A firm that rents out packing-line equipment needs a floor-mounted, four-axis palletizing robot arm. It takes cases, bags or whole layers from a conveyor and stacks them level on pallets. Customers keep a unit for a few months, run it two or three shifts a day in dust and send it back. Crews with a forklift then move it to the next site, where it must start again without a long set-up. Ordinary mechanics do the repairs.

The arm is anchored to concrete inside a fence; its control cabinet is supplied separately. The firm's grippers must fit as they are. They also need 6 bar air through a 10 mm hose, 24 V and ten signal lines.

| Need | Target or limit |
|---|---|
| Load with gripper, centred | 300 kg, up to 1,200 × 1,000 mm |
| Reach, slewing axis to tool axis | at least 2,700 mm |
| Tool face height, 1,600 mm out | at least 2,000 mm |
| Slewing | ±180° |
| Speed | slewing and arm 85°/s, tool 195°/s |
| Tool face tilt under full load | at most 1° |
| Repeatability | ±1 mm |
| Swing behind the slewing axis | at most 1,400 mm |
| Base on the floor, with sockets | within 1,000 × 1,000 mm |
| Mass | at most 2,500 kg |
| Forklift tines | 140 × 45 mm |
| Gripper joint | Ø100 H7 recess, twelve M12 on Ø200, Ø10 dowel 80 mm from centre |
| Supply | 400 V three-phase, 8 kW |
| Protection | IP54 |
| Safety | ISO 10218-1; brakes freed only from outside the fence |
| Volume | 200 a year |
| Price aim | €55,000 without cabinet |

# The design

## What 300 kg at three metres asks

I take a 1,225 mm lower arm, a 1,400 mm forearm, a shoulder 200 mm ahead of the slewing axis and a tool axis 250 mm ahead of the wrist pivot. At full reach the tipping moment on the slewing axis is about 15 kN m, of which the load alone gives 300 × 9.81 × 3.05 = 9 kN m.

With the lower arm horizontal, its pivot carries about 610 kg at the elbow: 610 × 9.81 × 1.225 = 7.3 kN m. The arm's own weight makes that about 8.4 kN m. The load hangs 250 mm ahead of the wrist, so 300 × 9.81 × 0.25 = 736 N m tries to tip the tool. With the wrist's own weight it is about 0.9 kN m.

## Keeping the load level

| Question | Choice | Alternative, and why it loses |
|---|---|---|
| What holds the tool level? | Two parallelograms of links | A pitch motor must hold 0.9 kN m all day; a reducer of the tool axis's size is rated for 784 N m, and a fifth drive works against the price |
| Where is the forearm's motor? | At the shoulder, through a crank and drive link | At the elbow, 33 kg of motor and 64 kg of reducer add 97 × 9.81 × 1.225 = 1.2 kN m |
| What carries the weight? | Gas balancers and a counterweight | Motors alone: 8.4 kN m against a rated 5.39 |

A parallelogram loses its grip as it folds, so the pivots are placed for equal margins. The lug on the turntable lies 364 mm behind and 152 mm above the shoulder. The slim link then has a lever of about 150 mm both with the lower arm 90° forward and with it 45° back. Its pull is 900 / 0.15 = 6 kN. The top link's lever never falls below 161 mm.

The drive loop is kept between 35° and 160° by the controller, with buffers beyond. At 160° its lever is 500 × sin 20° = 171 mm, and the forearm's 5.8 kN m pulls the link with 34 kN. A straight link would run into the lower arm's hub, whose radius is 226 mm. The link therefore bows outward and passes the hub by 56 mm. Its ribbed section then sees about 50 MPa, low for GJS-500-7 iron, which yields at 320 MPa and endures about 130 at a notch.

## Gas on one axis, iron on the other

Two nitrogen cylinders pull between the turntable and the lower arm. Their lower pins stand above the shoulder, so they help when the arm leans back, and when it leans forward by more than 9°. At 90° they give 2 × 10.8 kN × 0.302 m = 6.5 kN m. A coil spring rising from 9 to 11 kN over 340 mm would need 9,000 / 5.9 = 1,500 mm of preload, in a barrel 587 mm long. The cartridges hold their own gas, so no gas hose can be torn off.

The crank carries a counterweight of about 272 kg, centred 0.96 m behind the shoulder: 2.6 kN m. With the crank's own weight it leaves axis 3 about 2.7 kN m when loaded.

## Four drives

Each has a servo motor with brake and absolute encoder, and a cycloidal reducer with its own main bearings.

| Axis | Needed | Rated / peak, N m | Motor speed |
|---|---|---|---|
| 1 slewing | 4,500 kg m² × 1.2 rad/s² = 5,400 | 4,200 / 12,000 | 2,110 of 3,000 rpm |
| 2 lower arm | about 2,400 held | 5,390 / 13,400 | 2,720 of 3,000 |
| 3 forearm | about 2,700 held | 5,390 / 13,400 | 2,720 of 3,000 |
| 4 tool | 61 kg m² × 12 rad/s² = 730 | 780 / 1,960 | 3,280 of 3,500 |

Axis 1 exceeds its rating only while it speeds up or brakes. Its mean over a loaded cycle has still to be worked out. Eighteen M16 screws on Ø220 join each shoulder output to its arm. At 100 kN each and a friction of 0.15 they hold 30 kN m. The slewing reducer's bearings carry the 15 kN m; its supplier must confirm that rating.

A fixed stop would cost part of the full turn. A pin under the hub plate instead pushes a slider to the end of its pocket, at ±182.5°.

## Iron for the arms, steel for the pivots

Two hundred a year pays for patterns but not for dies. Welded arms would need many plates, long seams and stress relief.

| Pieces | Material | Process | What it asks |
|---|---|---|---|
| Base, ring, hub and motor plates, turntable, arms, crank, links, rocker, wrist frame, brackets | ductile iron | sand cast, machined | draft, cored hollows, usually 4 mm on machined faces |
| Counterweight | cast iron | sand cast | eight 22 mm slots, so that no wall is massive |
| Pins, shaft, stub, spacers | 42CrMo4 | turned, ground | round forms |
| Caps, glands, washers, tool flange | C45 | turned | one main chucking |
| Pinion, centre gear | 16MnCr5 | hobbed, hardened | ground bore and seats |
| Barrels, forklift brackets | S355 | sawn or laser cut, welded | straight or round seams |
| Covers, keepers, cable post | S235 | laser cut | flat, no bends |

Nine link and arm pivots run on opposed taper roller bearings. Shims take out their play, for the sake of repeatability. The lower arm is a closed box with 13 mm side walls and a cross wall under its fork, because slewing twists it.

## Ten lines through a turning base

The first motor stands beside the slewing axis and drives a hollow reducer through a 22 to 90 tooth gear pair. That leaves the centre free for a tube of 70 mm bore. Ten lines rise through it, the gripper's air and signals among them. They twist over 1.5 m: 180 / 1.5 = 120° per metre.

The wrist's lines climb inside the lower arm, pass through the hollow elbow shaft and run inside the forearm. Their loops at elbow and wrist lie open, in a conduit and a sleeve. The wrist motor's two plugs differ in size, so they can't be swapped.

## Assembly, moving and repair

The order is base, ring and slewing reducer; hub plate, first motor and turntable; lower arm and crank on their stub; shoulder reducers and motors; forearm and drive link; wrist; rocker and levelling links. The balancers go on empty with the arm upright and are filled in place. Counterweight, harness and covers follow.

Gauge pins through reamed holes reset the zeros at a new site. Bolted forklift pockets sit on the ring. They come off once the robot is anchored. No control on the arm frees a brake: that takes a keyed service box, fixed to the cabinet outside the fence, which feeds the brakes through the cabinet's own cable. A box on a lead, plugged into the base, could be used beside the arm, which can sink onto a mechanic as a brake lets go. The base therefore has no socket for one.

## Check against the brief

| Target | Verdict |
|---|---|
| 300 kg | Static torques are within the ratings; bearing and reducer lives at three shifts to be worked out, endurance to be tested |
| Reach | Met: 200 + 2,600 + 250 = 3,050 mm against 2,700, with the drive loop at 160° |
| Height | Met: 2,303 mm at 1,600 mm out, where 2,000 is asked |
| Slewing | Met: ±180° |
| Speeds | Met by motor speed and ratio |
| Tilt | To be tested; estimate 0.6° in the extreme corners |
| Repeatability | To be tested |
| Rear swing | Met: 1,228 of 1,400 mm, at the forearm's tail with the lower arm 45° back |
| Base | Met: 850 × 873 of 1,000 × 1,000 mm over ring and sockets, with the forklift pockets off |
| Mass | To be weighed; estimate 2,100 kg |
| Tines | Met: pockets are 160 × 50 mm inside, for 140 × 45; balance on the forks to be tested |
| Gripper joint and services | Met: Ø100 H7 recess, twelve M12 on Ø200, Ø10 dowel at 80 mm; 10 mm hose, 24 V, ten signal lines |
| Supply | 400 V met; 8 kW to be tested over a real cycle. Slewing alone peaks at 5,400 × 1.48 = 8.0 kW before losses, so ramps must be eased if peaks count |
| IP54 | To be tested |
| Safety | Brake release met on the arm, which has no control for it; the box fixed to the cabinet outside the fence isn't in the model yet and must come with the cabinet; ISO 10218-1 to be assessed |
| Anchoring | Twelve holes for M20 anchors; their pull in an emergency stop to be worked out |
| Set-up and repair | Gauge pins reset the zeros; time on site and repair by ordinary mechanics to be tested |
| 200 a year | Served by sand casting and machining |
| Price | Not costed; served by four drives instead of five, castings and flat covers |

These weak spots remain:
- At full reach and load, slewing ramps are held to 1.2 rad/s², so swings under about 105° never reach 85°/s. Whether that will do is a question to the firm, still open.
- The slim link's bow, which clears a motor plate, causes over a third of the estimated tilt.
- Axes 2 and 3 reach their full ranges only by moving together.
- At the forearm's steepest dip the wrist motor enters a hollow in its back with about 16 mm to spare.

design.py (build123d, millimetres) builds the pieces and their assembly, and ends with product, the parts list, where each made piece names the folder of its shop programs. Its other words: bodies: what moves as one, the first standing still; joins: how the copies of a body hold; joints: a tree, each at 0 in the pose drawn; stops: copies that meet at the end of a range; loops: pins that close a linkage; couples: gears, screws, belts and cables; followers: pushed along until they touch; springs: their two ends; cables: drawn only; order: each copy with the way it comes from, and how far; show: about six seconds of the product at work; stands: false if it is held, hung or bolted down; mounted: what a wall, door or bench holds; pushed: stays until it is moved on; yearly: how many are made in a year; spec: the ratings, loads, sizes and flows of such a product; drives: what moves each axis; tools: tool points with their payload; unit: two parts of one bought reducer or screw. Part 1 of 4:

FILE: design.py
"""Four-axis palletizing robot, 300 kg: three parallelograms, rear counterweight, two gas balancers."""
import functools
import math
from collections import defaultdict
from dataclasses import dataclass

from build123d import *


# ---------------------------------------------------------------- skeleton (x, z); the arm points to -x
SHOULDER = (-200, 860)
LOWER_ARM = 1225
FOREARM = 1400
CRANK = 500  # crank and forearm tail alike
TAIL_ANGLE = 4.3  # of the tail above the forearm's line
LEAN = 1
LUG = (364, 152)  # lower levelling loop: lug from the shoulder, and rocker's rear pin from the elbow
HORN = (-356, 294)  # upper levelling loop: rocker's front pin from the elbow, and wrist horn from its pivot
AXIS_4 = -250  # from the wrist pivot
ANCHOR = (-46, 302)  # balancer's lower pin from the shoulder
EYE = 1040  # balancer's eye, along the lower arm

DRAFT = 1.5
DEEP_DRAFT = 1.1  # on the tall walls
STOCK = 4  # on machined faces of castings
EYE_PLAY = 0.03  # an eye is this much over its pin, which is ground to the size of its bearings and clamped endwise
TIGHT, SHRUNK = 0.026, 0.09  # interference of a ball bearing's ground m5 seat, and of what is chilled and shrunk in
PILOT = 0.2  # off the radius of the large milled pilots


def polar(length, angle):
    return (length * math.cos(math.radians(angle)), length * math.sin(math.radians(angle)))


def plus(a, b):
    return (a[0] + b[0], a[1] + b[1])


TAIL = polar(CRANK, TAIL_ANGLE)
THROW = polar(CRANK, TAIL_ANGLE + LEAN)
ELBOW = plus(SHOULDER, polar(LOWER_ARM, 90 + LEAN))
WRIST = plus(ELBOW, polar(FOREARM, 180 + LEAN))
BALANCER_FOOT = plus(SHOULDER, ANCHOR)
BALANCER_EYE = plus(SHOULDER, polar(EYE, 90 + LEAN))

# ---------------------------------------------------------------- fasteners and bearings
# thread: pitch, clearance hole, head diameter, counterbore, key
METRIC = {3: (0.5, 3.4, 5.5, 6.5, 2.5), 4: (0.7, 4.5, 7, 8, 3), 6: (1, 6.6, 10, 11, 5), 8: (1.25, 9, 13, 15, 6), 10: (1.5, 11, 16, 18, 8), 12: (1.75, 13.5, 18, 20, 10), 16: (2, 17.5, 24, 26, 14)}
SUNK_HEAD = 2.24  # ISO 10642 head, in thread diameters
POINT = 140  # drill point
# taper roller bearings: bore, outside, width and outer ring's width
LINK_BEARING = (40, 68, 19, 14.5)
WRIST_BEARING = (50, 80, 20, 15.5)
ELBOW_BEARING = (80, 125, 29, 22)
CORD, GROOVE = 3.5, (5, 2.7)  # O-rings, squeezed by 23%, and their grooves' width and depth
SWING_RING, MOTOR_RING, CASE_RING, OUTPUT_RING, WRIST_RING, TUBE_RING = 430, 124, 290, 250, 170, 74  # their bores
DOWEL = (10, 40)  # beside each pilot, one clocks the joint
DIAMOND = (15, 3)  # beside a close fit it is a diamond pin, relieved toward that fit: its head's length, and the width of its lands
DIAMOND_SHANK = (12, 18)  # it fills a blind hole, and the joint's other face shuts its shoulder in
BUFFER = (60, 30, 12, 20)  # polyurethane stops: diameter, height, thread and its length


# ---------------------------------------------------------------- places
def facing(point, normal, along=None):
    """A place on a face; its z points out of the metal."""
    along = along or ((0, 1, 0) if abs(normal[0]) > 0.99 else (1, 0, 0))
    return Plane(point, x_dir=along, z_dir=normal).location


def axle(at, y, side=None):
    """A place on a pivot's axis, looking to the near (-1) or the far side (1)."""
    return facing((at[0], y, at[1]), (0, side or math.copysign(1, y), 0))


def top(z, x=0, y=0):
    return Pos(x, y, z)


def under(z, x=0, y=0):
    return facing((x, y, z), (0, 0, -1))


def steps(count, first=0):
    return [first + 360 * k / count for k in range(count)]


def round_about(place, pcd, angles):
    return [place * Pos(*polar(pcd / 2, a)) for a in angles]


def spots(place, points):
    return [place * Pos(*p) for p in points]


def four(x, y):
    return [(x, y), (-x, y), (-x, -y), (x, -y)]


def lifted(places, by):
    return [p * Pos(0, 0, by) for p in places]


def flipped(places):
    return [p * Rot(180, 0, 0) for p in places]


# ---------------------------------------------------------------- outlines and drafted bodies
def about(x, y, radius):
    """In an outline: a full arc about this centre."""
    return (x, y, radius, True)


def outline(*corners):
    """A face through corners (x, y, radius) and round arcs about(x, y, radius), anticlockwise."""
    hubs = [(Vector(c[0], c[1]), c[2] if len(c) == 4 else 0) for c in corners]
    runs = []
    for (a, ra), (b, rb) in zip(hubs, hubs[1:] + hubs[:1]):
        way = (b - a).normalized().rotate(Axis.Z, math.degrees(math.asin((ra - rb) / (b - a).length)))
        out = Vector(way.Y, -way.X)
        runs.append((a + out * ra, b + out * rb, way))
    bends = []
    for corner, (centre, r), before, after in zip(corners, hubs, runs[-1:] + runs[:-1], runs):
        radius = corner[2] if len(corner) == 3 else 0
        back = radius * math.tan(math.radians(before[2].get_angle(after[2])) / 2)
        bends.append((before[1] - before[2] * back, before[2], after[0] + after[2] * back))
    edges = []
    for (start, way, end), following in zip(bends, bends[1:] + bends[:1]):
        if (end - start).length > 1e-6:
            edges.append(Edge.make_tangent_arc(start, way, end))
        edges.append(Edge.make_line(end, following[0]))
    return Face(Wire(edges))


def disc(x, y, radius):
    return Face(Wire.make_circle(radius, Plane((x, y, 0))))


def oblong(x0, x1, y0, y1, radius):
    return outline((x0, y0, radius), (x1, y0, radius), (x1, y1, radius), (x0, y1, radius))


def bean(radius, wide, spread):
    """A round-ended slot along an arc, whose end centres lie the spread to each side of +x."""
    outer, inner = ([polar(radius + side * wide / 2, side * k * spread) for k in (-1, 0, 1)] for side in (1, -1))
    tips = [plus(polar(radius, side * spread), polar(wide / 2, side * (spread + 90))) for side in (1, -1)]
    return Face(Wire([Edge.make_three_point_arc(*arc) for arc in (outer, (outer[2], tips[0], inner[0]), inner, (inner[2], tips[1], outer[0]))]))


def mirrored(*corners):
    """The corners on the -y side, and their images on the other."""
    return [*corners, *[(c[0], -c[1], *c[2:]) for c in reversed(corners)]]


def drawn(face, z0, z1, parting=0, edge=0, draft=DRAFT):
    """The face, which lies on the parting, drawn out along z with draft; edge rounds the rims at its ends."""
    halves = []
    for reach, way in ((z1 - parting, 1), (parting - z0, -1)):
        if reach > 0:
            half = Solid.extrude(face, (0, 0, reach))
            if draft:
                half = half.draft([f for f in half.faces() if 1e-3 < f.center().Z < reach - 1e-3], Plane.XY, draft)
            if edge:
                half = half.fillet(edge, half.faces().sort_by(Axis.Z)[-1].edges())
            halves.append(Pos(0, 0, parting) * (half if way > 0 else half.mirror(Plane.XY)))
    return halves[0].fuse(halves[1]) if len(halves) > 1 else halves[0]


def slab(face, y0, y1, parting=0, edge=0, draft=DRAFT):
    """The same for a side view (x, z), drawn out along y."""
    return Plane.XZ * drawn(face, -y1, -y0, -parting, edge, draft)


def prism(face, y0, y1, edge=0):
    return slab(face, y0, y1, (y0 + y1) / 2, edge, 0)


def flared(first, y0, second, y1):
    """Straight flanks from one side view's corners at y0 to another's at y1."""
    return Solid.make_loft([Plane.XZ.offset(-y) * outline(*corners).outer_wire() for corners, y in ((first, y0), (second, y1))], ruled=True)


def boss(at, radius, y0, y1, draft=DRAFT):
    """A round boss from its root y0 to its face y1."""
    return Solid.make_cone(radius + abs(y1 - y0) * math.tan(math.radians(draft)), radius, abs(y1 - y0), Plane(axle(at, y0, math.copysign(1, y1 - y0))))


def cast_hole(at, d, y0, y1, parting=0):
    """A hole that the pattern leaves in the sand, narrowest at the parting."""
    lean = math.tan(math.radians(2))
    neck = d / 2 - STOCK - max(y1 - parting, parting - y0) * lean
    return axle(at, parting, 1) * ring((0, y0 - parting), (neck + (parting - y0) * lean, y0 - parting), (neck, 0), (neck + (y1 - parting) * lean, y1 - parting), (0, y1 - parting))


def recess(face, y_face, y_floor, edge=4):
    """A drafted hollow in a link's side."""
    over = y_face + math.copysign(0.5, y_face - y_floor)
    return slab(face, min(over, y_floor), max(over, y_floor), over, edge, 8)


def broken(profile):
    """A half section (r, z) with a chamfer at each point that has a third number."""
    points = []
    for a, p, b in zip(profile[-1:] + profile[:-1], profile, profile[1:] + profile[:1]):
        ways = [(Vector(*q[:2]) - Vector(*p[:2])).normalized() for q in (a, b)]
        points += [(p[0] + w.X * p[2], p[1] + w.Y * p[2]) for w in ways] if len(p) > 2 else [p]
    return points


def section(profile):
    return Face(Wire.make_polygon([(r, 0, z) for r, z in broken(list(profile))]))


def ring(*profile):
    return Solid.revolve(section(profile), 360, Axis.Z)


def rod(radius, z0, z1):
    return Solid.make_cylinder(radius, z1 - z0, Plane((0, 0, z0)))


# ---------------------------------------------------------------- machined features; each place lies on the finished face
@dataclass
class Drilled:
    places: list
    d: float
    depth: float
    thread: int = 0
    thread_depth: float = 0
    head: tuple = ()  # counterbore: diameter, depth
    sunk: float = 0  # countersink's diameter
    reamed: bool = False

    def body(self):
        r, tip = self.d / 2, self.d / 2 / math.tan(math.radians(POINT / 2))
        mouth = [(r, 0)]
        if self.thread:
            mouth = [(self.thread / 2, 0), (self.thread / 2, -self.thread_depth), (r, -self.thread_depth)]
        if self.head:
            mouth = [(self.head[0] / 2, 0), (self.head[0] / 2, -self.head[1]), (r, -self.head[1])]
        if self.sunk:
            mouth = [(self.sunk / 2, 0), (r, r - self.sunk / 2)]
        return ring((0, 0), *mouth, (r, -self.depth), (0, -self.depth - tip))


def tapped(places, size, depth):
    pitch = METRIC[size][0]
    return Drilled(places, round(size - pitch + 0.001, 1), depth + math.ceil(3 * pitch), size, depth)


def tapped_through(places, size, wall):
    return tapped(places, size, wall + math.ceil(2.5 * METRIC[size][0]))


def port(places, size, wall):
    """A way for grease, tapped at its mouth."""
    return Drilled(places, tapped(places, size, 0).d, wall + 1, size, 2 * size)


def reamed(places, d, depth):
    return Drilled(places, d, depth, reamed=True)


def buffer_taps(places):
    return tapped(places, BUFFER[2], BUFFER[3] + 3)


def clearance(places, size, wall, head=0):
    return Drilled(places, METRIC[size][1], wall + 1, head=(METRIC[size][3], head) if head else ())


@dataclass
class Bored:
    places: list
    d: float
    depth: float
    cored: float = 0  # the hole that is there already
    fit: bool = True
    lead: float = 1  # lead-in chamfer

    def body(self):
        r = self.d / 2
        return ring((0, 0), (r + self.lead, 0), *([(r, -self.lead)] if self.lead else []), (r, -self.depth), (0, -self.depth))


@dataclass
class Faced:
    places: list
    outer: float  # radii of the face
    inner: float = 0
    stock: float = STOCK + 1
    spigot: bool = False  # the inner radius stays as a pilot

    def body(self):
        return ring((self.inner, 0), (self.outer, 0), (self.outer, self.stock), (self.inner, self.stock))


@dataclass
class Milled:
    places: list
    length: float
    width: float
    corner: float
    stock: float = STOCK + 1
    free: bool = False  # no wall stands round it

    def body(self):
        return Solid.extrude(oblong(-self.length / 2, self.length / 2, -self.width / 2, self.width / 2, self.corner), (0, 0, self.stock))


@dataclass
class Grooved:
    places: list
    bore: float  # of the O-ring, which lies against the groove's outer wall

    def body(self):
        r, (wide, deep) = self.bore / 2 + CORD, GROOVE
        return ring((r - wide, 0), (r, 0), (r, -deep), (r - wide, -deep))


@dataclass
class Track:
    places: list
    radius: float
    wide: float
    depth: float
    spread: float = 0  # as for a bean; without it the track runs all round

    def body(self):
        if self.spread:
            return Solid.extrude(bean(self.radius, self.wide, self.spread), (0, 0, -self.depth))
        inner, outer = self.radius - self.wide / 2, self.radius + self.wide / 2
        return ring((inner, 0), (outer, 0), (outer, -self.depth), (inner, -self.depth))


def spot_faces(places, stock=4):
    return Bored(lifted(places, stock), 24, stock, fit=False, lead=0)


def machine(features):
    """Cuts the features into the part that is being built."""
    for feature in features:
        cutter = feature.body()
        with Locations(*feature.places):
            add(cutter, mode=Mode.SUBTRACT)


# ---------------------------------------------------------------- pivots: caps and their seats
SPIGOT, SHIMS = 9, 1  # a cap's spigot with the pack of shims under it, which is made up to set the bearings' preload
# cap: bearing, outside diameter, flange, screw circle, angles, thread
CAP_4 = (LINK_BEARING, 114, 8, 92, steps(4), 8)
CAP_6 = (LINK_BEARING, 102, 8, 86, steps(6, 30), 6)
WRIST_CAP = (WRIST_BEARING, 126, 8, 104, steps(6), 8)
ELBOW_CAP = (ELBOW_BEARING, 178, 12, 152, steps(6), 10)
LINK_EAR = (40, 80)  # inner and outer face of the tail's and the crank's fork
MAIN_EAR = (72, 125)  # of the lower arm's and the wrist's fork
DRIVE_EYE = 36  # half widths of what hangs in those forks
FOREARM_EYE = 67
HOUSING = 72  # length of a levelling pivot's housing
SEAL_SEAT = (62, 9)
LINK_EYE = 40  # width of a levelling link's eye
GAP = 5
HORN_Y = 88  # inner faces across the far side
TOP_LINK_Y = HORN_Y + HOUSING + GAP
ROCKER_FRONT_Y = TOP_LINK_Y + LINK_EYE + GAP
LUG_Y = 250
SLIM_LINK_Y = LUG_Y + HOUSING + GAP


def cap_holes(place, cap):
    return tapped(round_about(place, cap[3], cap[4]), cap[5], 2 * cap[5] + 2)


def housing_cuts(at, y, side, cap, radius):
    """A levelling pivot's housing, whose cap lies at y: two bearings and, behind them, a seal."""
    mouth, back = axle(at, y, side), axle(at, y - side * HOUSING, -side)
    return [Faced([mouth], radius + 2), Bored([mouth], LINK_BEARING[1], HOUSING - SEAL_SEAT[1], 50), Bored([mouth * Pos(0, 0, SEAL_SEAT[1] - HOUSING)], SEAL_SEAT[0], SEAL_SEAT[1] + 1, 50, lead=0), cap_holes(mouth, cap), Faced([back], radius + 2)]


def fork_cuts(at, ear, cap, radius):
    faces = [axle(at, -ear[1]), axle(at, ear[1])]
    return [Faced(faces, radius + 2), Bored(faces, cap[0][1], ear[1] - ear[0] + 1, cap[0][1] - 2 * STOCK), *[cap_holes(f, cap) for f in faces]]


def eye_cuts(at, half, bore, radius):
    return [Faced([axle(at, -half), axle(at, half)], radius + 2), Bored([axle(at, -half)], bore + EYE_PLAY, 2 * half + 1, bore - 2 * STOCK - 4)]


# ---------------------------------------------------------------- base
FOOT, FOOT_HIGH, FLOOR = 840, 44, 18
DRUM_R, DRUM_WALL, DRUM_TOP = 390, 22, 258
RING_PILOT = 345
CORNER_ANCHORS, ANCHOR_PAD = [(375, 375), (240, 375), (375, 245)], (24, 4)  # on a raised pad: its radius round them, and its height
ANCHORS = [p for corner in CORNER_ANCHORS for p in four(*corner)]
HATCH, HATCH_SCREWS, HATCH_WINDOW, COVER_SHEET = (195, 150), four(81, 61), (130, 95), 3
HATCH_FACE, HATCH_Z = 395, 124
HATCHES = [facing((0, -HATCH_FACE, HATCH_Z), (0, -1, 0)), facing((0, HATCH_FACE, HATCH_Z), (0, 1, 0)), facing((-HATCH_FACE, 0, HATCH_Z), (-1, 0, 0))]
BOX_X, BOX_HALF, BOX_TOP = 405, 215, 220  # connector box
PANEL, PANEL_SHEET, PANEL_WINDOW = (400, 156), 4, (340, 110)
PANEL_SEAT = facing((BOX_X, 0, 130), (1, 0, 0))
GASKET, GASKET_FITTED = 1.5, 1.2
EARTH_AT = top(30, 220, 70)  # on a boss of the floor
HARNESS_R, CLIP_ANGLE, BASE_CLIP, CLIP_WALL, CLIP_REACH = 285, -43, 40, 3, 9  # the harness lies in a coil on the floor, from a clip on another boss
CLIP_AT = Rot(0, 0, CLIP_ANGLE + 180) * top(30, BASE_CLIP / 2 + CLIP_REACH - HARNESS_R)
DRUM_PLUG = Rot(0, 0, -111.5) * facing((DRUM_R - 3.5, 0, 228), (1, 0, 0))  # for a leak test
PANEL_SCREWS = [*four(186, 67), *four(62, 67)]
RING_PCD, RING_ANGLES = 740, steps(20, 9)
RING_DOWEL = polar(RING_PCD / 2, 90)
BASE_CUTS = [
    Drilled(spots(top(FOOT_HIGH + ANCHOR_PAD[1]), ANCHORS), 22, FOOT_HIGH + ANCHOR_PAD[1] + STOCK + 1),  # for M20 floor anchors
    port([DRUM_PLUG], 8, 50),
    Milled([under(0)], FOOT + 20, FOOT + 20, 10, free=True),
    Faced([top(DRUM_TOP)], DRUM_R, RING_PILOT - 10),
    Bored([top(DRUM_TOP)], 2 * RING_PILOT, 36, 2 * (RING_PILOT - STOCK)),
    tapped(round_about(top(DRUM_TOP), RING_PCD, RING_ANGLES), 12, 25),
    Milled(HATCHES, HATCH[0] + 30, HATCH[1] + 4, 10.5, 9),
    tapped([p for h in HATCHES for p in spots(h, HATCH_SCREWS)], 6, 14),
    Milled([PANEL_SEAT], PANEL[0] + 50, PANEL[1] + 4, 10.5, 9),
    tapped(spots(PANEL_SEAT, PANEL_SCREWS), 6, 14),
    Faced([EARTH_AT, CLIP_AT], 22),
    tapped([EARTH_AT, CLIP_AT], 6, 14),
    reamed([top(DRUM_TOP, *RING_DOWEL)], DOWEL[0], 22),
]


def window(place, size, deep, out):
    return place * Pos(0, 0, -deep) * Solid.extrude(oblong(-size[0] / 2, size[0] / 2, -size[1] / 2, size[1] / 2, 18), (0, 0, deep + out))


@functools.cache
def base_skin():
    with BuildPart() as skin:
        add(drawn(oblong(-FOOT / 2, FOOT / 2, -FOOT / 2, FOOT / 2, 12), -STOCK, FOOT_HIGH, -STOCK, 4))
        add(drawn(disc(0, 0, DRUM_R), FOOT_HIGH, DRUM_TOP + STOCK, FOOT_HIGH, 0, DEEP_DRAFT))
        pad = HATCH_FACE + 7
        add(drawn(oblong(-106, 106, -pad, pad, 8), FOOT_HIGH, 200, FOOT_HIGH, 0, DEEP_DRAFT))
        add(drawn(oblong(-pad, 0, -106, 106, 8), FOOT_HIGH, 200, FOOT_HIGH, 0, DEEP_DRAFT))
        add(drawn(oblong(0, BOX_X + 7, -BOX_HALF, BOX_HALF, 12), FOOT_HIGH, BOX_TOP, FOOT_HIGH, 6, DEEP_DRAFT))
        fillet(skin.faces().filter_by(Axis.Z).filter_by_position(Axis.Z, FOOT_HIGH - 1, FOOT_HIGH + 1)[0].inner_wires()[0].edges(), 3)
        for sx, sy in four(1, 1):
            corners = [about(sx * x, sy * y, ANCHOR_PAD[0]) for x, y in CORNER_ANCHORS]
            add(drawn(outline(*corners[::sx * sy]), FOOT_HIGH, FOOT_HIGH + ANCHOR_PAD[1], FOOT_HIGH, draft=20))
    return skin.part


@functools.cache
def base_room():
    inside, mouth = DRUM_R - DRUM_WALL, RING_PILOT - STOCK
    with BuildPart() as room:
        add(ring((0, FLOOR), (inside, FLOOR, 20), (inside - 3, 195), (mouth, 228), (mouth, DRUM_TOP + 60), (0, DRUM_TOP + 60)))
        add(drawn(oblong(200, BOX_X - 22, 22 - BOX_HALF, BOX_HALF - 22, 20), FOOT_HIGH, BOX_TOP - 20, 130, 10))
        add([*[window(h, HATCH_WINDOW, 45, 8) for h in HATCHES], window(PANEL_SEAT, PANEL_WINDOW, 40, 8)])
        add([at * ring((0, -20), (20, -20), (16, STOCK), (0, STOCK)) for at in (EARTH_AT, CLIP_AT)], mode=Mode.SUBTRACT)
    return room.part


def make_base():
    with BuildPart() as base:
        add(base_skin())
        add(base_room(), mode=Mode.SUBTRACT)
        machine(BASE_CUTS)
    return base.part


# ---------------------------------------------------------------- axis 1: ring, hub plate and gear stage
RING_R, RING_TOP, LEDGE, RING_BOTTOM = 425, 280, 240, 215
RING_PARTING = DRUM_TOP - STOCK
SWING_CASE, SWING_FLANGE, SWING_CARRIER = 245, 285, 222  # radii of the hollow reducer
SWING_PCD, SWING_ANGLES = 530, steps(16)
FORK_TURN, FORK_PCD, FORK_SPREAD = -9, 770, (-27, -9, 9, 27)  # forklift brackets, which come off once the robot is anchored
FORK_ANGLES = [FORK_TURN + side + a for side in (0, 180) for a in FORK_SPREAD]
# Stop of axis 1: a pin under the hub plate runs in a track and takes a slider along to the end of its pocket, at 182.5 degrees each way
STOP_R, STOP_ANGLE, STOP_PIN, TRACK_WIDE, TRACK_DEEP = 312, 141, (25, 45), 28, 13
SLIDER_SPREAD, SLIDER_TRAVEL, SLIDER_WIDE, SLIDER_THICK, SLIDER_SUNK = 3.5, 11, 29, 25, 21
SLIDER_AT = Rot(0, 0, STOP_ANGLE + 180) * top(RING_TOP - SLIDER_SUNK)
# Zeros: a gauge pin goes through reamed holes that line up in the pose
ZERO_PIN, ZERO_1 = 8, polar(336, 107)
RING_CUTS = [
    Faced([under(DRUM_TOP)], RING_R + 2, RING_PILOT - PILOT, DRUM_TOP - RING_BOTTOM + STOCK + 1, spigot=True),
    Faced([top(RING_TOP)], RING_R + 2, SWING_FLANGE - 5),
    Bored([top(RING_TOP)], 2 * SWING_FLANGE + 10, RING_TOP - LEDGE, 2 * SWING_CASE - 14, fit=False, lead=0),
    Bored([top(LEDGE)], 2 * SWING_CASE, LEDGE - RING_BOTTOM + 1, 2 * SWING_CASE - 14),
    clearance(round_about(top(RING_TOP), RING_PCD, RING_ANGLES), 12, RING_TOP - DRUM_TOP, 13),
    tapped_through(round_about(top(RING_TOP), 816, steps(20)), 8, RING_TOP - DRUM_TOP),  # for the cell's guards and sensors
    tapped_through(round_about(top(RING_TOP), FORK_PCD, FORK_ANGLES), 16, RING_TOP - DRUM_TOP),
    tapped_through(round_about(top(LEDGE), SWING_PCD, SWING_ANGLES), 12, LEDGE - RING_BOTTOM),
    Track([top(RING_TOP)], STOP_R, TRACK_WIDE, TRACK_DEEP),
    Track([SLIDER_AT * top(SLIDER_SUNK)], STOP_R, SLIDER_WIDE + 1, SLIDER_SUNK, SLIDER_SPREAD + SLIDER_TRAVEL),
    reamed([top(RING_TOP, *RING_DOWEL)], DOWEL[0], RING_TOP - DRUM_TOP + 2),
    reamed([top(RING_TOP, *ZERO_1)], ZERO_PIN, 16),
    Faced([under(RING_BOTTOM)], RING_PILOT + 8, SWING_CASE - 10),
]


def ring_casting():
    hi, lo, hole = RING_TOP + STOCK, RING_BOTTOM - STOCK, SWING_CASE - STOCK
    return ring((hole, lo), (RING_PILOT + STOCK - 1, lo), (RING_PILOT + STOCK + 1, RING_PARTING, 3), (RING_R, RING_PARTING), (RING_R - 1, hi), (SWING_FLANGE + 1, hi), (SWING_FLANGE - 1, RING_PARTING + 3, 3), (hole - 1, RING_PARTING + 3), (hole - 2, RING_PARTING))


def make_ring():
    with BuildPart() as part:
        add(ring_casting())
        machine(RING_CUTS)
    return part.part


HUB_R, HUB_BOTTOM, HUB_TOP, HUB_PILOT = 345, 285, 314, 280
CARRIER_TOP = HUB_BOTTOM + 4
MODULE, PINION_TEETH, GEAR_TEETH = 3, 22, 90
GEAR_Z, GEAR_WIDE = 307, 26
MOTOR_1_ANGLE, MOTOR_1_Z = 40, 387
MOTOR_1_AT = Rot(0, 0, MOTOR_1_ANGLE) * top(MOTOR_1_Z, MODULE * (PINION_TEETH + GEAR_TEETH) / 2)
MOTOR_PILOT, MOTOR_PCD = 114.3, 200  # 180 servo frame
CHAMBER_TOP, GEAR_BEARING = 337, (100, 125, 13)
TUBE_D, TUBE_BORE, TUBE_SEAT, TUBE_BOTTOM, TUBE_SHOULDER = 82, 70, 78, 108, 353
TUBE_LAND, LAND_TOP, TUBE_RING_Z = 80, 152, 130  # its foot is sealed in the reducer's carrier
CARRIER_PCD, CARRIER_ANGLES = 400, [MOTOR_1_ANGLE + 48 + 24 * k for k in range(12)]
TABLE_PCD, TABLE_ANGLES = 660, [0, 180, *[side * (90 + 34 * k) for side in (-1, 1) for k in range(-2, 3)]]
CARRIER_CLOCK = 100
CARRIER_DOWEL, TABLE_DOWEL = polar(CARRIER_PCD / 2, CARRIER_CLOCK), polar(TABLE_PCD / 2, 73)
HUB_DOME = 357
HUB_PORTS = round_about(top(HUB_DOME - 2), 220, [170, 290])  # grease in and air out, behind the turntable's covers; the old grease leaves at the reducer's foot
HUB_GROOVES = [Grooved([under(CARRIER_TOP)], SWING_RING), Grooved([MOTOR_1_AT], MOTOR_RING)]
HUB_CUTS = [
    Faced([under(HUB_BOTTOM)], HUB_R + 2, 130),
    Bored([under(HUB_BOTTOM)], 2 * SWING_CARRIER, CARRIER_TOP - HUB_BOTTOM, 270),
    Bored([under(CHAMBER_TOP)], GEAR_BEARING[1], GEAR_BEARING[2] + 1, 66),
    Bored([under(TUBE_SHOULDER - 2)], 117, 2, 66, fit=False, lead=0),
    Faced([top(HUB_TOP)], HUB_R + 2, HUB_PILOT - PILOT, spigot=True),
    Faced([MOTOR_1_AT], 122, 36),
    Faced([top(MOTOR_1_Z)], 64, 28),
    Bored([MOTOR_1_AT], MOTOR_PILOT + 0.04, 8, 76),
    Bored([top(MOTOR_1_Z)], TUBE_SEAT - SHRUNK, MOTOR_1_Z - TUBE_SHOULDER + 1, 66),
    tapped(round_about(MOTOR_1_AT, MOTOR_PCD, steps(4, 45)), 12, 21),
    clearance(round_about(top(HUB_TOP + STOCK), CARRIER_PCD, CARRIER_ANGLES), 16, HUB_TOP + STOCK - CARRIER_TOP, STOCK),
    tapped_through(round_about(top(HUB_TOP), TABLE_PCD, TABLE_ANGLES), 16, HUB_TOP - HUB_BOTTOM),
    spot_faces(HUB_PORTS),
    port(HUB_PORTS[:1], 6, HUB_DOME - CHAMBER_TOP),
    port(HUB_PORTS[1:], 8, HUB_DOME - CHAMBER_TOP),
    Bored([top(HUB_TOP, *polar(STOP_R, STOP_ANGLE))], STOP_PIN[0] - TIGHT, HUB_TOP - HUB_BOTTOM + 0.5),
    reamed([under(CARRIER_TOP, *CARRIER_DOWEL)], DOWEL[0], DIAMOND[0] + 3),  # blind, as it lies inside the O-ring
    reamed([top(HUB_TOP, *TABLE_DOWEL)], DOWEL[0], 22),
    reamed([top(HUB_TOP, *ZERO_1)], ZERO_PIN, HUB_TOP - HUB_BOTTOM + 1),
    *HUB_GROOVES,
]


@functools.cache
def hub_skin():
    lo, hi, crown = HUB_BOTTOM - STOCK, HUB_TOP + STOCK, MOTOR_1_Z + STOCK
    with BuildPart() as hub:
        add(ring((0, lo), (HUB_R, lo), (HUB_R - 1, hi), (170, hi, 5), (167, HUB_DOME, 8), (62, HUB_DOME, 5), (60, crown), (0, crown)))
        add(MOTOR_1_AT * drawn(oblong(-92, 92, -92, 92, 36), hi - MOTOR_1_Z, STOCK, hi - MOTOR_1_Z))
    return hub.part


@functools.cache
def hub_room():
    """The gear chamber, and the ways for tube and pinion."""
    lo, crown = HUB_BOTTOM - STOCK, MOTOR_1_Z + STOCK
    with BuildPart() as room:
        add(ring((0, lo - 30), (150, lo - 30), (150, lo), (148, CHAMBER_TOP, 4), (35, CHAMBER_TOP), (33, crown + 30), (0, crown + 30)))
        add(MOTOR_1_AT * ring((0, lo - MOTOR_1_Z), (43, lo - MOTOR_1_Z), (39, STOCK + 30), (0, STOCK + 30)))
    return room.part


def make_hub_plate():
    with BuildPart() as hub:
        add(hub_skin())
        add(hub_room(), mode=Mode.SUBTRACT)
        machine(HUB_CUTS)
    return hub.part


# ---------------------------------------------------------------- turntable
TABLE_R, TABLE_TOP, TABLE_WALL = 352, 345, 20
CHEEK_IN, CHEEK_OUT, CHEEK_R, CHEEK_SEAT = 205, 320, 230, 277
CASE_R, CASE_FLANGE_R, CASE_PCD = 156, 185, 345  # shoulder reducers
CASE_ANGLES = [half + way * a for half in (0, 180) for way in (1, -1) for a in (15, 45, 60, 75)]
DOOR, DOOR_SCREWS, DOOR_WINDOW, DOOR_FACE, DOOR_Z = (272, 178), four(123, 75), (210, 115), 305, 440
DOORS = [axle((0, DOOR_Z), -DOOR_FACE), axle((0, DOOR_Z), DOOR_FACE)]
FRONT_HATCH = facing((-306, 0, 458), (-1, 0, 0))
CONDUIT_HOLE, CONDUIT_FACE, GROMMET_HOLE = (90, 708), 296, 40
SIDES = (-1, 1)
BALANCER_Y, PAD_Z = 235, 1088
PADS = {side: top(PAD_Z, BALANCER_FOOT[0], side * BALANCER_Y) for side in SIDES}  # seats of the balancers' brackets
BRACKET_HALF, BRACKET_TOE, BRACKET_NOTCH = 72, (60, 84), -34  # a bracket's foot: half its length; its front toe, from the barrel's plane; and where the notch for the barrel begins
PAD_SCREWS = {side: [(x, side * y) for x, y in ((-56, 72), (0, 72), (56, 72), (56, -11))] for side in SIDES}
PAD_DOWELS = {side: (56, side * 44) for side in SIDES}  # a dowel takes the balancer's pull along the seat
# Buffers on ledges inside the cheeks, each met 0.6 to 2.5 degrees past the range: axis 2 forward, then axis 2 back, axis 3 down and axis 3 up
LEDGE_SIZE, BUFFER_Y, NOSE_X = (72, 44), 150, -500
STOPS = [top(z, SHOULDER[0] + x, side * BUFFER_Y) for x, side, z in ((-230, -1, 820), (212, -1, 820), (-210, 1, 820), (192, 1, 673))]
ZERO_23, LONG_PIN = (207, 53), 10  # radius and angle of one gauge pin through far cheek, crank and lower arm
LUG_AT = plus(SHOULDER, LUG)
# The body is a box of flat walls, narrow at nose and tail; bevels lead out to the wide middle, which carries the cheeks
TUB_NARROW, TUB_WIDE, TUB_END, TUB_FOOT, TUB_SILL, RIB_FACE, RIB_END, RIB_TOP = 200, 290, 289, 330, 532, 250, 138, 912
TUB_SIDE = [(-TUB_END, TUB_FOOT), (TUB_END, TUB_FOOT), (TUB_END, TUB_SILL + 8, 20), (RIB_END, 762), (RIB_END, RIB_TOP, 18), (-100, RIB_TOP), (-100, 826), (-480, 826, 14), (-490, 726, 70), (-TUB_END, 578, 80)]
TUB_INSIDE = [(TABLE_WALL - TUB_END, TUB_FOOT - 5), (TUB_END - TABLE_WALL, TUB_FOOT - 5), (TUB_END - TABLE_WALL, TUB_SILL + 2), (128, 742, 12), (-100, 742), (-100, 790), (-463, 790), (-469, 735, 50), (TABLE_WALL - TUB_END, 588, 100)]
# each bevel: the side view of what it takes away, at its root and at the wide wall
FRONT_BEVEL = ([(-560, 300), (-231, 300), (-231, 552, 110), (-372, 722), (-372, 860), (-560, 860)], [(-560, 300), (-141, 300), (-141, 520, 160), (-236, 700), (-236, 860), (-560, 860)])
REAR_BEVEL = ([(77, 300), (440, 300), (440, 840), (422, 840)], [(-114, 300), (440, 300), (440, 840), (231, 840)])
RIB_BEVEL = ([(-150, 782), (200, 782), (200, 940), (-150, 940)], [(-150, 762), (200, 762), (200, 940), (-150, 940)])
DOOR_BAY = ([(-130, 280), (216, 280), (216, 528), (-130, 528)], [(-130, 280), (141, 280), (141, 522), (-130, 522)])  # what the rear bevel leaves standing round the cover
SHOULDER_FACES = [axle(SHOULDER, -CHEEK_OUT), axle(SHOULDER, CHEEK_OUT)]
SHOULDER_SEATS = [axle(SHOULDER, -CHEEK_SEAT), axle(SHOULDER, CHEEK_SEAT)]
TABLE_HOUSING = housing_cuts(LUG_AT, LUG_Y, -1, CAP_4, 64)
TURNTABLE_CUTS = [
    Faced([under(HUB_TOP)], TABLE_R + 2, HUB_PILOT - 8),
    Bored([under(HUB_TOP)], 2 * HUB_PILOT, 8, 548),
    clearance(round_about(under(HUB_TOP), TABLE_PCD, TABLE_ANGLES), 16, TABLE_TOP - HUB_TOP),
    Faced(SHOULDER_FACES, CHEEK_R + 2, CASE_FLANGE_R + 3),
    Faced(SHOULDER_SEATS, CASE_FLANGE_R + 3, CASE_R - 8),
    Bored(SHOULDER_SEATS, 2 * CASE_R, 20, 2 * (CASE_R - STOCK)),
    tapped([p for s in SHOULDER_SEATS for p in round_about(s, CASE_PCD, CASE_ANGLES)], 12, 29),
    Milled(DOORS, DOOR[0] + 30, DOOR[1] + 4, 10.5),
    tapped([p for d in DOORS for p in spots(d, DOOR_SCREWS)], 6, 12),
    Bored([axle(CONDUIT_HOLE, side * (CONDUIT_FACE + 2)) for side in SIDES], GROMMET_HOLE, 34, fit=False, lead=0),
    Milled([FRONT_HATCH], HATCH[0] + 36, HATCH[1] + 12, 10.5, 9),
    tapped(spots(FRONT_HATCH, HATCH_SCREWS), 6, 12),
    Milled([PADS[side] * Pos(0, side * 27) for side in SIDES], 196, 140, 10, 14, free=True),
    tapped([p for side in SIDES for p in spots(PADS[side], PAD_SCREWS[side])], 10, 22),
    reamed([PADS[side] * Pos(*PAD_DOWELS[side]) for side in SIDES], DOWEL[0], 22),
    buffer_taps(STOPS),
    reamed([under(HUB_TOP, *TABLE_DOWEL)], DOWEL[0], TABLE_TOP - HUB_TOP + 1),
    reamed([under(HUB_TOP, *ZERO_1)], ZERO_PIN, TABLE_TOP - HUB_TOP + 1),
    reamed([axle(plus(SHOULDER, polar(*ZERO_23)), CHEEK_OUT)], LONG_PIN, CHEEK_OUT - CHEEK_IN + 1),
    *TABLE_HOUSING,
]


def tub(corners, wall=0):
    """The body with its bevels; with a wall, the room inside it."""
    def bevel(views, side, x, z, past=0):
        root, rim = ([(c[0] + x * wall, c[1] + z * wall, *c[2:]) for c in view] for view in views)
        return flared(root, side * (TUB_NARROW - wall - past), rim, side * (TUB_WIDE - wall + 1 + past))

    with BuildPart() as body:
        add(slab(outline(*corners), wall - TUB_WIDE, TUB_WIDE - wall, draft=DEEP_DRAFT))
        for side in SIDES:
            add([bevel(FRONT_BEVEL, side, 0.45, 0.1), bevel(REAR_BEVEL, side, -0.3, 0) - bevel(DOOR_BAY, side, -0.5, -1, 1)], mode=Mode.SUBTRACT)
        if not wall:
            flats = [f for f in body.faces().filter_by(Axis.Y) if abs(f.center().Y) < TUB_NARROW + 1]
            fillet([e for f in flats for e in f.edges() if e.center().Z > TABLE_TOP], 8)
    return body.part


@functools.cache
def turntable_skin():
    out = CHEEK_OUT + STOCK
    with BuildPart() as skin:
        add(tub(TUB_SIDE))
        add([flared(RIB_BEVEL[0], side * RIB_FACE, RIB_BEVEL[1], side * (TUB_WIDE + 4)) for side in SIDES], mode=Mode.SUBTRACT)  # leaves a plain rib behind each cheek
        add(rod(TABLE_R, HUB_TOP - STOCK, TABLE_TOP))
        add(slab(disc(*SHOULDER, CHEEK_R + 6), -out, out, draft=DEEP_DRAFT))
        add(slab(oblong(-143, 143, TABLE_TOP - 12, 535, 14), -DOOR_FACE - STOCK, DOOR_FACE + STOCK, draft=DEEP_DRAFT))
        add(slab(oblong(-313, -250, 378, 538, 8), -104, 104, draft=DEEP_DRAFT))
        add(Pos(BALANCER_FOOT[0], 0) * slab(oblong(-BRACKET_HALF - 8, BRACKET_HALF + 8, 1020, PAD_Z + 9, 10), -BALANCER_Y - BRACKET_TOE[1], BALANCER_Y + BRACKET_TOE[1], draft=DEEP_DRAFT))
        add([boss(CONDUIT_HOLE, 27, side * (TUB_WIDE - 10), side * CONDUIT_FACE) for side in SIDES])
        add(slab(outline((-20, 880, 20), (132, 880, 20), (140, 945, 30), about(*LUG_AT, 56), (70, 985, 60), (-40, 1010, 20)), 0, 312, 0, 6, DEEP_DRAFT))
        add(boss(LUG_AT, 62, 0, LUG_Y + HOUSING + STOCK, DEEP_DRAFT))
    return skin.part


@functools.cache
def turntable_room():
    inside, between, ledges = TUB_NARROW - TABLE_WALL, BUFFER_Y - BUFFER[0] / 2 - 3, STOPS[0].position.Z
    with BuildPart() as room:
        add(tub(TUB_INSIDE, TABLE_WALL))
        add(prism(disc(*SHOULDER, CHEEK_R), -CHEEK_OUT, CHEEK_OUT), mode=Mode.SUBTRACT)
        add(rod(HUB_PILOT - 6, HUB_TOP - 70, TABLE_TOP))
        # open between the cheeks, at the tail for the crank and at the nose for the lower arm
        add(prism(outline((-560, ledges), (SHOULDER[0], ledges), (-100, 730), (360, 730), (360, 1160), (-560, 1160)), -CHEEK_IN, CHEEK_IN))
        add([prism(disc(*SHOULDER, CHEEK_R - 28), -CHEEK_IN, CHEEK_IN), prism(disc(*SHOULDER, CHEEK_R + 8), -inside, inside)])
        add([prism(oblong(100, 360, TUB_SILL, 800, 0), -inside, inside), prism(oblong(-560, SHOULDER[0], 600, 900, 0), -between, between, 10)])
        add(prism(outline((48, 930), (260, 930), (260, 1100), (-20, 1100), (-20, 1030)), 200, LUG_Y - STOCK))
        for side in (-1, 1):
            add(Pos(BALANCER_FOOT[0], 0, PAD_Z) * prism(outline((-100, -40), (BRACKET_NOTCH, -7), (BRACKET_NOTCH, 24), (-100, 24)), *sorted((side * (CHEEK_IN - 5), side * (BALANCER_Y + BRACKET_TOE[0] - 2)))))  # the barrel dips in here
        for x, y, z in (stop.position for stop in STOPS):
            half, side = LEDGE_SIZE[0] / 2, math.copysign(1, y)
            front = x - half if x > SHOULDER[0] else NOSE_X  # the front ledges run out to the nose
            add(prism(oblong(front, x + half, z - LEDGE_SIZE[1], z, 4), *sorted((side * between, side * CHEEK_OUT))), mode=Mode.SUBTRACT)
        add(prism(outline((-130, 650), (-40, 630), (24, 630), (24, 664), (-10, 760)), CHEEK_IN + 2, CHEEK_IN + 36), mode=Mode.SUBTRACT)  # a web ties the lowest to the cheek
        for side in SIDES:
            add(axle(SHOULDER, 0, side) * ring((0, 0), (CASE_R + STOCK, 0), (CASE_R + STOCK, CHEEK_SEAT - 24), (CASE_R - STOCK, CHEEK_SEAT - 16), (CASE_R - STOCK, CHEEK_SEAT + STOCK),
                                               (CASE_FLANGE_R + 6, CHEEK_SEAT + STOCK), (CASE_FLANGE_R + 6, CHEEK_OUT + 40), (0, CHEEK_OUT + 40)))
        add([*[window(d, DOOR_WINDOW, 70, 5) for d in DOORS], window(FRONT_HATCH, HATCH_WINDOW, 50, 8), window(FRONT_HATCH, plus(HATCH_WINDOW, (36, 24)), 50, -27)])
        add(prism(disc(*LUG_AT, 26), 230, LUG_Y + HOUSING + STOCK + 1))
        add(prism(disc(*CONDUIT_HOLE, GROMMET_HOLE / 2 - 3), -CONDUIT_FACE - 1, CONDUIT_FACE + 1))
    return room.part


def make_turntable():
    with BuildPart() as table:
        add(turntable_skin())
        add(turntable_room(), mode=Mode.SUBTRACT)
        machine(TURNTABLE_CUTS)
    return table.part


# ---------------------------------------------------------------- shoulder: motor plate, lower arm, crank, counterweight
CASE_FLANGE, PLATE, PLATE_CROWN, PLATE_R, CASE_BORE = 30, 28, 33, 188, 138
INPUT_SEAL = (55, 72, 8)
OUTPUT_Y, OUTPUT_PILOT, OUTPUT_SCREWS, OUTPUT_DOWEL = 185, 150, (220, steps(18, 10)), (88, 0)
PLATE_PORTS = round_about(top(PLATE_CROWN), 262, [90, 0, 180])  # grease in at the top, out at the sides
PLATE_GROOVE = Grooved([under(0)], CASE_RING)
PLATE_CUTS = [
    Faced([under(0)], PLATE_R + 2, CASE_BORE - 0.05, 9, spigot=True),
    Faced([top(PLATE)], PLATE_R + 2, 160, 10, spigot=True),
    Faced([top(PLATE_CROWN)], 163, 20),
    Bored([top(PLATE_CROWN)], MOTOR_PILOT + 0.04, 6, 54),
    Bored([top(PLATE_CROWN - 6)], INPUT_SEAL[1], 12, 54),
    Bored([top(PLATE_CROWN - 18)], 66, 20, 54, fit=False, lead=0),
    clearance(round_about(top(PLATE), CASE_PCD, CASE_ANGLES), 12, PLATE, 13),
    reamed(round_about(top(PLATE), CASE_PCD, steps(2)), DOWEL[0], PLATE + 3),
    tapped(round_about(top(PLATE_CROWN), MOTOR_PCD, steps(4, 45)), 12, 21),
    port(PLATE_PORTS[:1], 6, PLATE_CROWN + 4),
    port(PLATE_PORTS[1:], 8, PLATE_CROWN + 4),
    Faced([under(-4)], CASE_BORE + 8, 20),
    PLATE_GROOVE,
]


def plate_casting():
    lo, hi = -4 - STOCK, PLATE_CROWN + STOCK
    return ring((29, lo), (CASE_BORE + STOCK, lo), (CASE_BORE + STOCK + 2, -STOCK), (PLATE_R, -STOCK), (PLATE_R - 1, hi), (29, hi), (27, -STOCK))


def make_motor_plate():
    with BuildPart() as plate:
        add(plate_casting())
        machine(PLATE_CUTS)
    return plate.part


ARM_HALF, ARM_WALL, ARM_HUB_R, ARM_FAR = 110, 13, 226, 112
ARM_TOP = (0, LOWER_ARM)
ARM_SIDE = [about(0, 0, ARM_HUB_R), (36, 292, 170), (44, 640, 900), (68, 1000, 900), (72, 1125, 150), about(*ARM_TOP, 96), (-90, 1135, 150), (-131, 975, 200), (-130, 262, 400)]
ARM_INSIDE = [about(0, 0, ARM_HUB_R - ARM_WALL - 2), (21, 288, 180), (29, 640, 900), (47, 930, 40), (14, 980, 40), (-6, 1066, 16), (-115, 915, 60), (-115, 256, 410)]
STUB_BEARING = (80, 140, 26)
EYE_BOSS_Y, STUD_SEAT = 205, (40, 33)
EYE_BOSSES = [axle((0, EYE), side * EYE_BOSS_Y) for side in SIDES]
ARM_ENTRY, ARM_WINDOW = Rot(0, 10, 0) * under(-ARM_HUB_R), (14, 925)
ARM_GROOVE = Grooved([axle((0, 0), -OUTPUT_Y)], OUTPUT_RING)
DOG_WIDE, DOGS = 46, [(92, -1, 270, -80), (44, 1, 244, 0)]  # stop dogs: angle of the face, the side on which the iron lies, reach, and the y of the root
# Two buffers in the fork meet the forearm's underside before the drive loop can fold flat: its angle to the arm, and the place on it
LOOP_STOPS = [Pos(0, 0, LOWER_ARM) * Rot(0, -turn, 0) * facing((x, 0, z), (-slope, 0, 1)) * top(-BUFFER[1]) for turn, x, z, slope in ((52.5, -180, -9, -0.069), (-76, 208, 22, 0))]
LOWER_ARM_CUTS = [
    Faced([axle((0, 0), -OUTPUT_Y)], 152, 60),
    Bored([axle((0, 0), -OUTPUT_Y)], OUTPUT_PILOT, 6, OUTPUT_PILOT - 2 * STOCK),
    tapped(round_about(axle((0, 0), -OUTPUT_Y), *OUTPUT_SCREWS), 16, 27),
    ARM_GROOVE,
    Faced([axle((0, 0), ARM_FAR)], 102, 50),
    Bored([axle((0, 0), ARM_FAR)], STUB_BEARING[1], STUB_BEARING[2] + 1, 126),
    Faced(EYE_BOSSES, 33),
    Bored(EYE_BOSSES, STUD_SEAT[0] + EYE_PLAY, STUD_SEAT[1]),
    tapped(lifted(EYE_BOSSES, -STUD_SEAT[1]), 12, 21),
    *fork_cuts(ARM_TOP, MAIN_EAR, ELBOW_CAP, 92),
    reamed([axle(OUTPUT_DOWEL, -OUTPUT_Y)], DOWEL[0], 20),
    reamed([axle(polar(ZERO_23[0], ZERO_23[1] - LEAN), ARM_HALF)], LONG_PIN, 12),
    buffer_taps(LOOP_STOPS),
]


@functools.cache
def lower_arm_skin():
    with BuildPart() as skin:
        add(slab(outline(*ARM_SIDE), -ARM_HALF, ARM_HALF, edge=22))
        add(axle((0, 0), 0, -1) * ring((0, 100), (176, 100), (150, OUTPUT_Y - 20), (149, OUTPUT_Y + STOCK), (0, OUTPUT_Y + STOCK)))
        add(boss((0, 0), 100, 100, ARM_FAR + STOCK))
        for side in (-1, 1):
            add([boss(ARM_TOP, 91, side * 80, side * (MAIN_EAR[1] + STOCK)), boss((0, EYE), 31, side * 100, side * (EYE_BOSS_Y + STOCK), 4)])
        add([Rot(0, -angle, 0) * slab(oblong(125, reach, *sorted((0, side * DOG_WIDE)), 10), -182, root, root, 4) for angle, side, reach, root in DOGS])
    return skin.part


def arm_window(y0, y1, draft=0):
    return Pos(ARM_WINDOW[0], 0, ARM_WINDOW[1]) * slab(oblong(-22, 22, -70, 70, 21), y0, y1, y1, draft=draft)

@functools.cache
def lower_arm_room():
    inside, seat = ARM_HALF - ARM_WALL, Plane(LOOP_STOPS[1])
    # a wall between hollow and fork closes the arm's box against twist; its back is the rear buffer's seat
    back = [(seat.origin.X - (z - seat.origin.Z) * seat.z_dir.Z / seat.z_dir.X, z, 10) for z in (1112, 965)]
    with BuildPart() as room:
        add(prism(outline(*ARM_INSIDE), -inside, inside, 14))
        add(boss((0, 0), 92, inside + 1, 72, 8), mode=Mode.SUBTRACT)
        add(axle((0, 0), 0, -1) * ring((0, -150), (63, -150), (63, 0), (150, 90), (130, 145, 8), (71, 145), (71, 230), (0, 230)))
        add(prism(outline((-170, 920), (-20, 1112, 30), *back, (130, 965), (130, 1370), (-170, 1370)), -MAIN_EAR[0], MAIN_EAR[0], 6))  # the fork
        add(LOOP_STOPS[0] * prism(oblong(-32, 32, -36, 0, 3), -inside - 1, inside + 1), mode=Mode.SUBTRACT)
        add(prism(disc(*ARM_TOP, ELBOW_BEARING[1] / 2 - STOCK), -165, 165))
        add(ARM_ENTRY * rod(GROMMET_HOLE / 2, -45, 45))  # the harness comes in below the hub
        add(arm_window(-ARM_HALF - 40, -60))  # and leaves behind the balancer
    return room.part


def make_lower_arm():
    with BuildPart() as arm:
        add(lower_arm_skin())
        add(lower_arm_room(), mode=Mode.SUBTRACT)
        machine(LOWER_ARM_CUTS)
    return arm.part


CRANK_NEAR, CRANK_END, BEAM_TOP, BEAM_BOTTOM = 116, 835, 115, -23
CRANK_DOG = (61, 242)  # angle and reach of the face that meets the buffer
CRANK_SIDE = [about(0, 0, 152), (300, -72, 60), (392, -64, 20), (440, BEAM_BOTTOM, 60), (CRANK_END + 30, BEAM_BOTTOM), (CRANK_END + 30, BEAM_TOP), (400, BEAM_TOP, 30), (300, 104, 200)]
DOG_SIDE = [(0, 0), (236, 0), (236, 105), (*plus(polar(CRANK_DOG[1], CRANK_DOG[0]), polar(DOG_WIDE, CRANK_DOG[0] - 100)), 20), (*polar(CRANK_DOG[1], CRANK_DOG[0]), 6)]
CRANK_PLAN = [(-160, CRANK_NEAR - 5), (120, CRANK_NEAR - 5), (136, 119), (238, 119, 30), (262, 50, 60), (352, -LINK_EAR[1] - 2, 20), (CRANK_END + 5, -LINK_EAR[1] - 2), (CRANK_END + 5, LINK_EAR[1] + STOCK), (405, LINK_EAR[1] + STOCK, 60), (246, 175, 60), (170, 175), (140, OUTPUT_Y + 5), (-160, OUTPUT_Y + 5)]
CRANK_CHAMBER = [(296, 44, 10), (364, -50, 10), (364, 72, 10), (296, 122, 10)]
WEIGHT_SCREWS = [(y, z) for y in (-60, 60) for z in (10, 82)]
WEIGHT_DOWELS = [(y, 46) for y in (-60, 60)]
LOCK_BLOCK, LOCK_Y = (390, 458, 34, 22), 61  # raised seats for a transport lock: from, to, width and height
LOCK_SCREWS = spots(top(BEAM_TOP + LOCK_BLOCK[3] - 1), [(440, side * LOCK_Y) for side in SIDES])  # they blank its holes
LOCK_BOLT = axle((385, -7), 2 - LINK_EAR[1])
CRANK_GROOVE = Grooved([axle((0, 0), OUTPUT_Y)], OUTPUT_RING)
CRANK_PIN_FAR = axle(THROW, LINK_EAR[1])
BEARING_Y = LINK_EAR[1] - SPIGOT
BLIND_COVER = (52, 6.5)
BLIND_SEAT = Bored([axle(THROW, -LINK_EAR[0], 1)], LINK_BEARING[1], BEARING_Y - LINK_EAR[0], lead=3)  # for the bearing in the near ear
BLIND_RELIEF = Bored([axle(THROW, -BEARING_Y, 1)], 61, 4, fit=False, lead=0)  # room for its cage
CRANK_CUTS = [
    Faced([axle((0, 0), OUTPUT_Y)], 218, 0, 6),
    Bored([axle((0, 0), OUTPUT_Y)], OUTPUT_PILOT, 6),
    Bored([axle((0, 0), OUTPUT_Y - 6)], STUB_BEARING[0] - SHRUNK, OUTPUT_Y - CRANK_NEAR + 1),
    tapped(round_about(axle((0, 0), OUTPUT_Y), *OUTPUT_SCREWS), 16, 27),
    CRANK_GROOVE,
    Faced([axle((0, 0), CRANK_NEAR, -1)], 196, 0, 6),
    Faced([CRANK_PIN_FAR], 61),
    Bored([CRANK_PIN_FAR], LINK_BEARING[1], LINK_EAR[1] - LINK_EAR[0] + 3),
    Bored([axle(THROW, -LINK_EAR[1] - 2)], BLIND_COVER[0], LINK_EAR[1] - LINK_EAR[0] + 3, lead=2),
    Bored(lifted([LOCK_BOLT], 5), 30, 5, fit=False, lead=0),
    tapped([LOCK_BOLT], 16, 24),
    BLIND_SEAT,
    BLIND_RELIEF,
    cap_holes(CRANK_PIN_FAR, CAP_4),
    Milled([facing((CRANK_END, 0, 46), (1, 0, 0))], 190, 180, 10, 6, free=True),
    tapped(spots(facing((CRANK_END, 0, 0), (1, 0, 0)), WEIGHT_SCREWS), 16, 36),
    reamed(spots(facing((CRANK_END, 0, 0), (1, 0, 0)), WEIGHT_DOWELS[:1]), DOWEL[0], 24),
    reamed(spots(facing((CRANK_END, 0, 0), (1, 0, 0)), WEIGHT_DOWELS[1:]), *DIAMOND_SHANK),
    reamed([axle(OUTPUT_DOWEL, OUTPUT_Y)], DOWEL[0], 20),
    reamed([axle(polar(*ZERO_23), OUTPUT_Y)], LONG_PIN, OUTPUT_Y - CRANK_NEAR + 3),
    spot_faces(LOCK_SCREWS),
    tapped(LOCK_SCREWS, 12, 33),
]


@functools.cache
def crank_skin():
    with BuildPart() as crank:
        add(drawn(outline(*CRANK_PLAN), -160, 240, draft=DEEP_DRAFT))
        add(prism(outline(*CRANK_SIDE), -100, 220) + prism(outline(*DOG_SIDE), -100, 220), mode=Mode.INTERSECT)
        start, end, wide, high = LOCK_BLOCK
        add([drawn(oblong(start, end, side * LOCK_Y - wide / 2, side * LOCK_Y + wide / 2, 5), BEAM_TOP - 5, BEAM_TOP + high, BEAM_TOP - 5, 2) for side in SIDES])
        with BuildPart(mode=Mode.SUBTRACT):  # the fork for the drive link
            add([drawn(oblong(200, 900, -LINK_EAR[0] - 3, LINK_EAR[0] + 3, 0), 0, BEAM_TOP + 5, BEAM_TOP + 5), drawn(oblong(200, 900, -LINK_EAR[0] - 2, LINK_EAR[0] + 2, 0), -80, 0, -80)])
            add(prism(outline((400, -90), (910, -90), (910, 130), (298, 130), (412, 0)), -60, 60), mode=Mode.INTERSECT)
    return crank.part


@functools.cache
def crank_room():
    """The pocket in the near side; it opens into a chamber that lightens the bend."""
    with BuildPart() as room:
        add(prism(oblong(286, 350, 14, 70, 12), -100, 105))
        add(drawn(outline(*CRANK_CHAMBER), -120, 30, 0, 0, 0))
    return room.part


def make_crank():
    with BuildPart() as crank:
        add(crank_skin())
        add(crank_room(), mode=Mode.SUBTRACT)
        machine(CRANK_CUTS)
    return crank.part


WEIGHT_HALF = 292
WEIGHT_BOTTOM, WEIGHT_CENTRE = -195, 454  # its back is rounded about an upright axis here
WEIGHT_SIDE = [(0, WEIGHT_BOTTOM), (617, WEIGHT_BOTTOM, 20), (670, -28, 200), (700, BEAM_TOP), (0, BEAM_TOP)]  # radii about that axis
# Slots cored from below keep every wall under 60
WEIGHT_WALL, WEIGHT_SLOT, LOW_SLOT, HIGH_SLOTS = 50, 22, 31, (98, 166, 234)  # the slots' middles, under the gap and beside it
WEIGHT_EYES = spots(top(BEAM_TOP - 2), [(988, -187), (988, 187)])
WEIGHT_HEADS, WEIGHT_END = 985, 1139
WEIGHT_CUTS = [
    Milled([facing((WEIGHT_END, 0, 80), (1, 0, 0))], 320, 84, 10, 16, free=True),  # a land on which it lies while its seat is cut
    Bored(spots(facing((WEIGHT_END, 0, 0), (1, 0, 0)), WEIGHT_SCREWS), 30, WEIGHT_END - WEIGHT_HEADS, fit=False, lead=0),
    Milled([facing((CRANK_END, 0, 52), (-1, 0, 0))], 176, 160, 10.5, 8),
    clearance(spots(facing((CRANK_END, 0, 0), (-1, 0, 0), (0, -1, 0)), WEIGHT_SCREWS), 16, WEIGHT_HEADS - CRANK_END),
    reamed(spots(facing((CRANK_END, 0, 0), (-1, 0, 0), (0, -1, 0)), WEIGHT_DOWELS), DOWEL[0], 22),
    Faced(WEIGHT_EYES, 21, 0, 7),
    tapped(WEIGHT_EYES, 16, 31),
]
WEIGHT_EDGE = 6


def weight_round(wall=0):
    half = Plane.XZ * outline(*[(r and r - wall, *rest) for r, *rest in WEIGHT_SIDE])
    return Pos(WEIGHT_CENTRE, 0) * Rot(0, 0, -90) * Solid.revolve(half, 180, Axis.Z)


@functools.cache
def weight_skin():
    with BuildPart() as skin:
        add(drawn(oblong(CRANK_END - 7, WEIGHT_END + 3.5, -WEIGHT_HALF, WEIGHT_HALF, 36), -200, BEAM_TOP, BEAM_TOP, draft=DEEP_DRAFT))
        add(weight_round(), mode=Mode.INTERSECT)
        fillet([e for e in skin.edges() if e.center().X > 870 and abs(e.center().Y) > 280 and e.center().Z < BEAM_TOP - 1], 14)
        fillet(skin.faces().sort_by(Axis.Z)[-1].edges(), WEIGHT_EDGE)
    return skin.part


@functools.cache
def weight_gap():
    """The drive link swings into this gap."""
    return prism(outline((790, 0), (950, 0, 60), (1120, 118), (1120, 160), (790, 160)), -40, 40, 5)


@functools.cache
def weight_slots():
    """One comb, whose back lies under the casting."""
    front, low, high = CRANK_END - 7 + WEIGHT_WALL, WEIGHT_BOTTOM - 40, BEAM_TOP - WEIGHT_WALL

    def back(y):
        """The inside of the back wall: at the foot, the knee and the top."""
        return [WEIGHT_CENTRE + math.sqrt((corner[0] - WEIGHT_WALL) ** 2 - y ** 2) for corner in WEIGHT_SIDE[1:4]]

    foot, knee, crown = back(LOW_SLOT)
    views = {LOW_SLOT: outline((front, low), (foot - 12, low), (crown, 54, 12), (962, -42, 100), (front, -42, 12))}
    for y in HIGH_SLOTS:
        foot, knee, crown = back(y)
        views[y] = outline((front, low), (foot - 12, low), (knee, WEIGHT_SIDE[2][1], 140), (crown - 10, high, 12), (front, high, 12))
    with BuildPart() as comb:
        add([prism(view, side * y - WEIGHT_SLOT / 2, side * y + WEIGHT_SLOT / 2, 6) for y, view in views.items() for side in SIDES])
        add(drawn(oblong(front - 24, 1040, 20 - WEIGHT_HALF, WEIGHT_HALF - 20, 0), low, WEIGHT_BOTTOM, low, draft=0))
    return comb.part


def make_counterweight():
    with BuildPart() as weight:
        add(weight_skin())
        add([weight_gap(), weight_slots()], mode=Mode.SUBTRACT)
        machine(WEIGHT_CUTS)
    return weight.part


# ---------------------------------------------------------------- forearm
FORE_HALF, FORE_WALL = 65, 10
NOSE = (-FOREARM, 0)
KNEE, BELLY, TAIL_UNDER = (-1008, 48), (-135, -12), 22  # corners of the underside
NOSE_UNDER = (-1370, -42)
BACK = [(229, 198), (-1000, 167)]  # corners of its back
FORE_SIDE = [about(-FOREARM, 10, 57), (*NOSE_UNDER, 60), (*KNEE, 80), (*BELLY, 150), about(0, 0, 78), (138, TAIL_UNDER, 130), (425, TAIL_UNDER, 16), about(*TAIL, 62), (*BACK[0], 60), (*BACK[1], 80)]
# a hollow in its back takes the wrist motor's end when the forearm dips, even with the buffer squeezed
SCOOP, SCOOP_HALF = [(-1284, 104), (-1224, 77, 20), (-1152, 94, 20), (-1108, 150), (-1118, 194), (-1294, 148)], 50
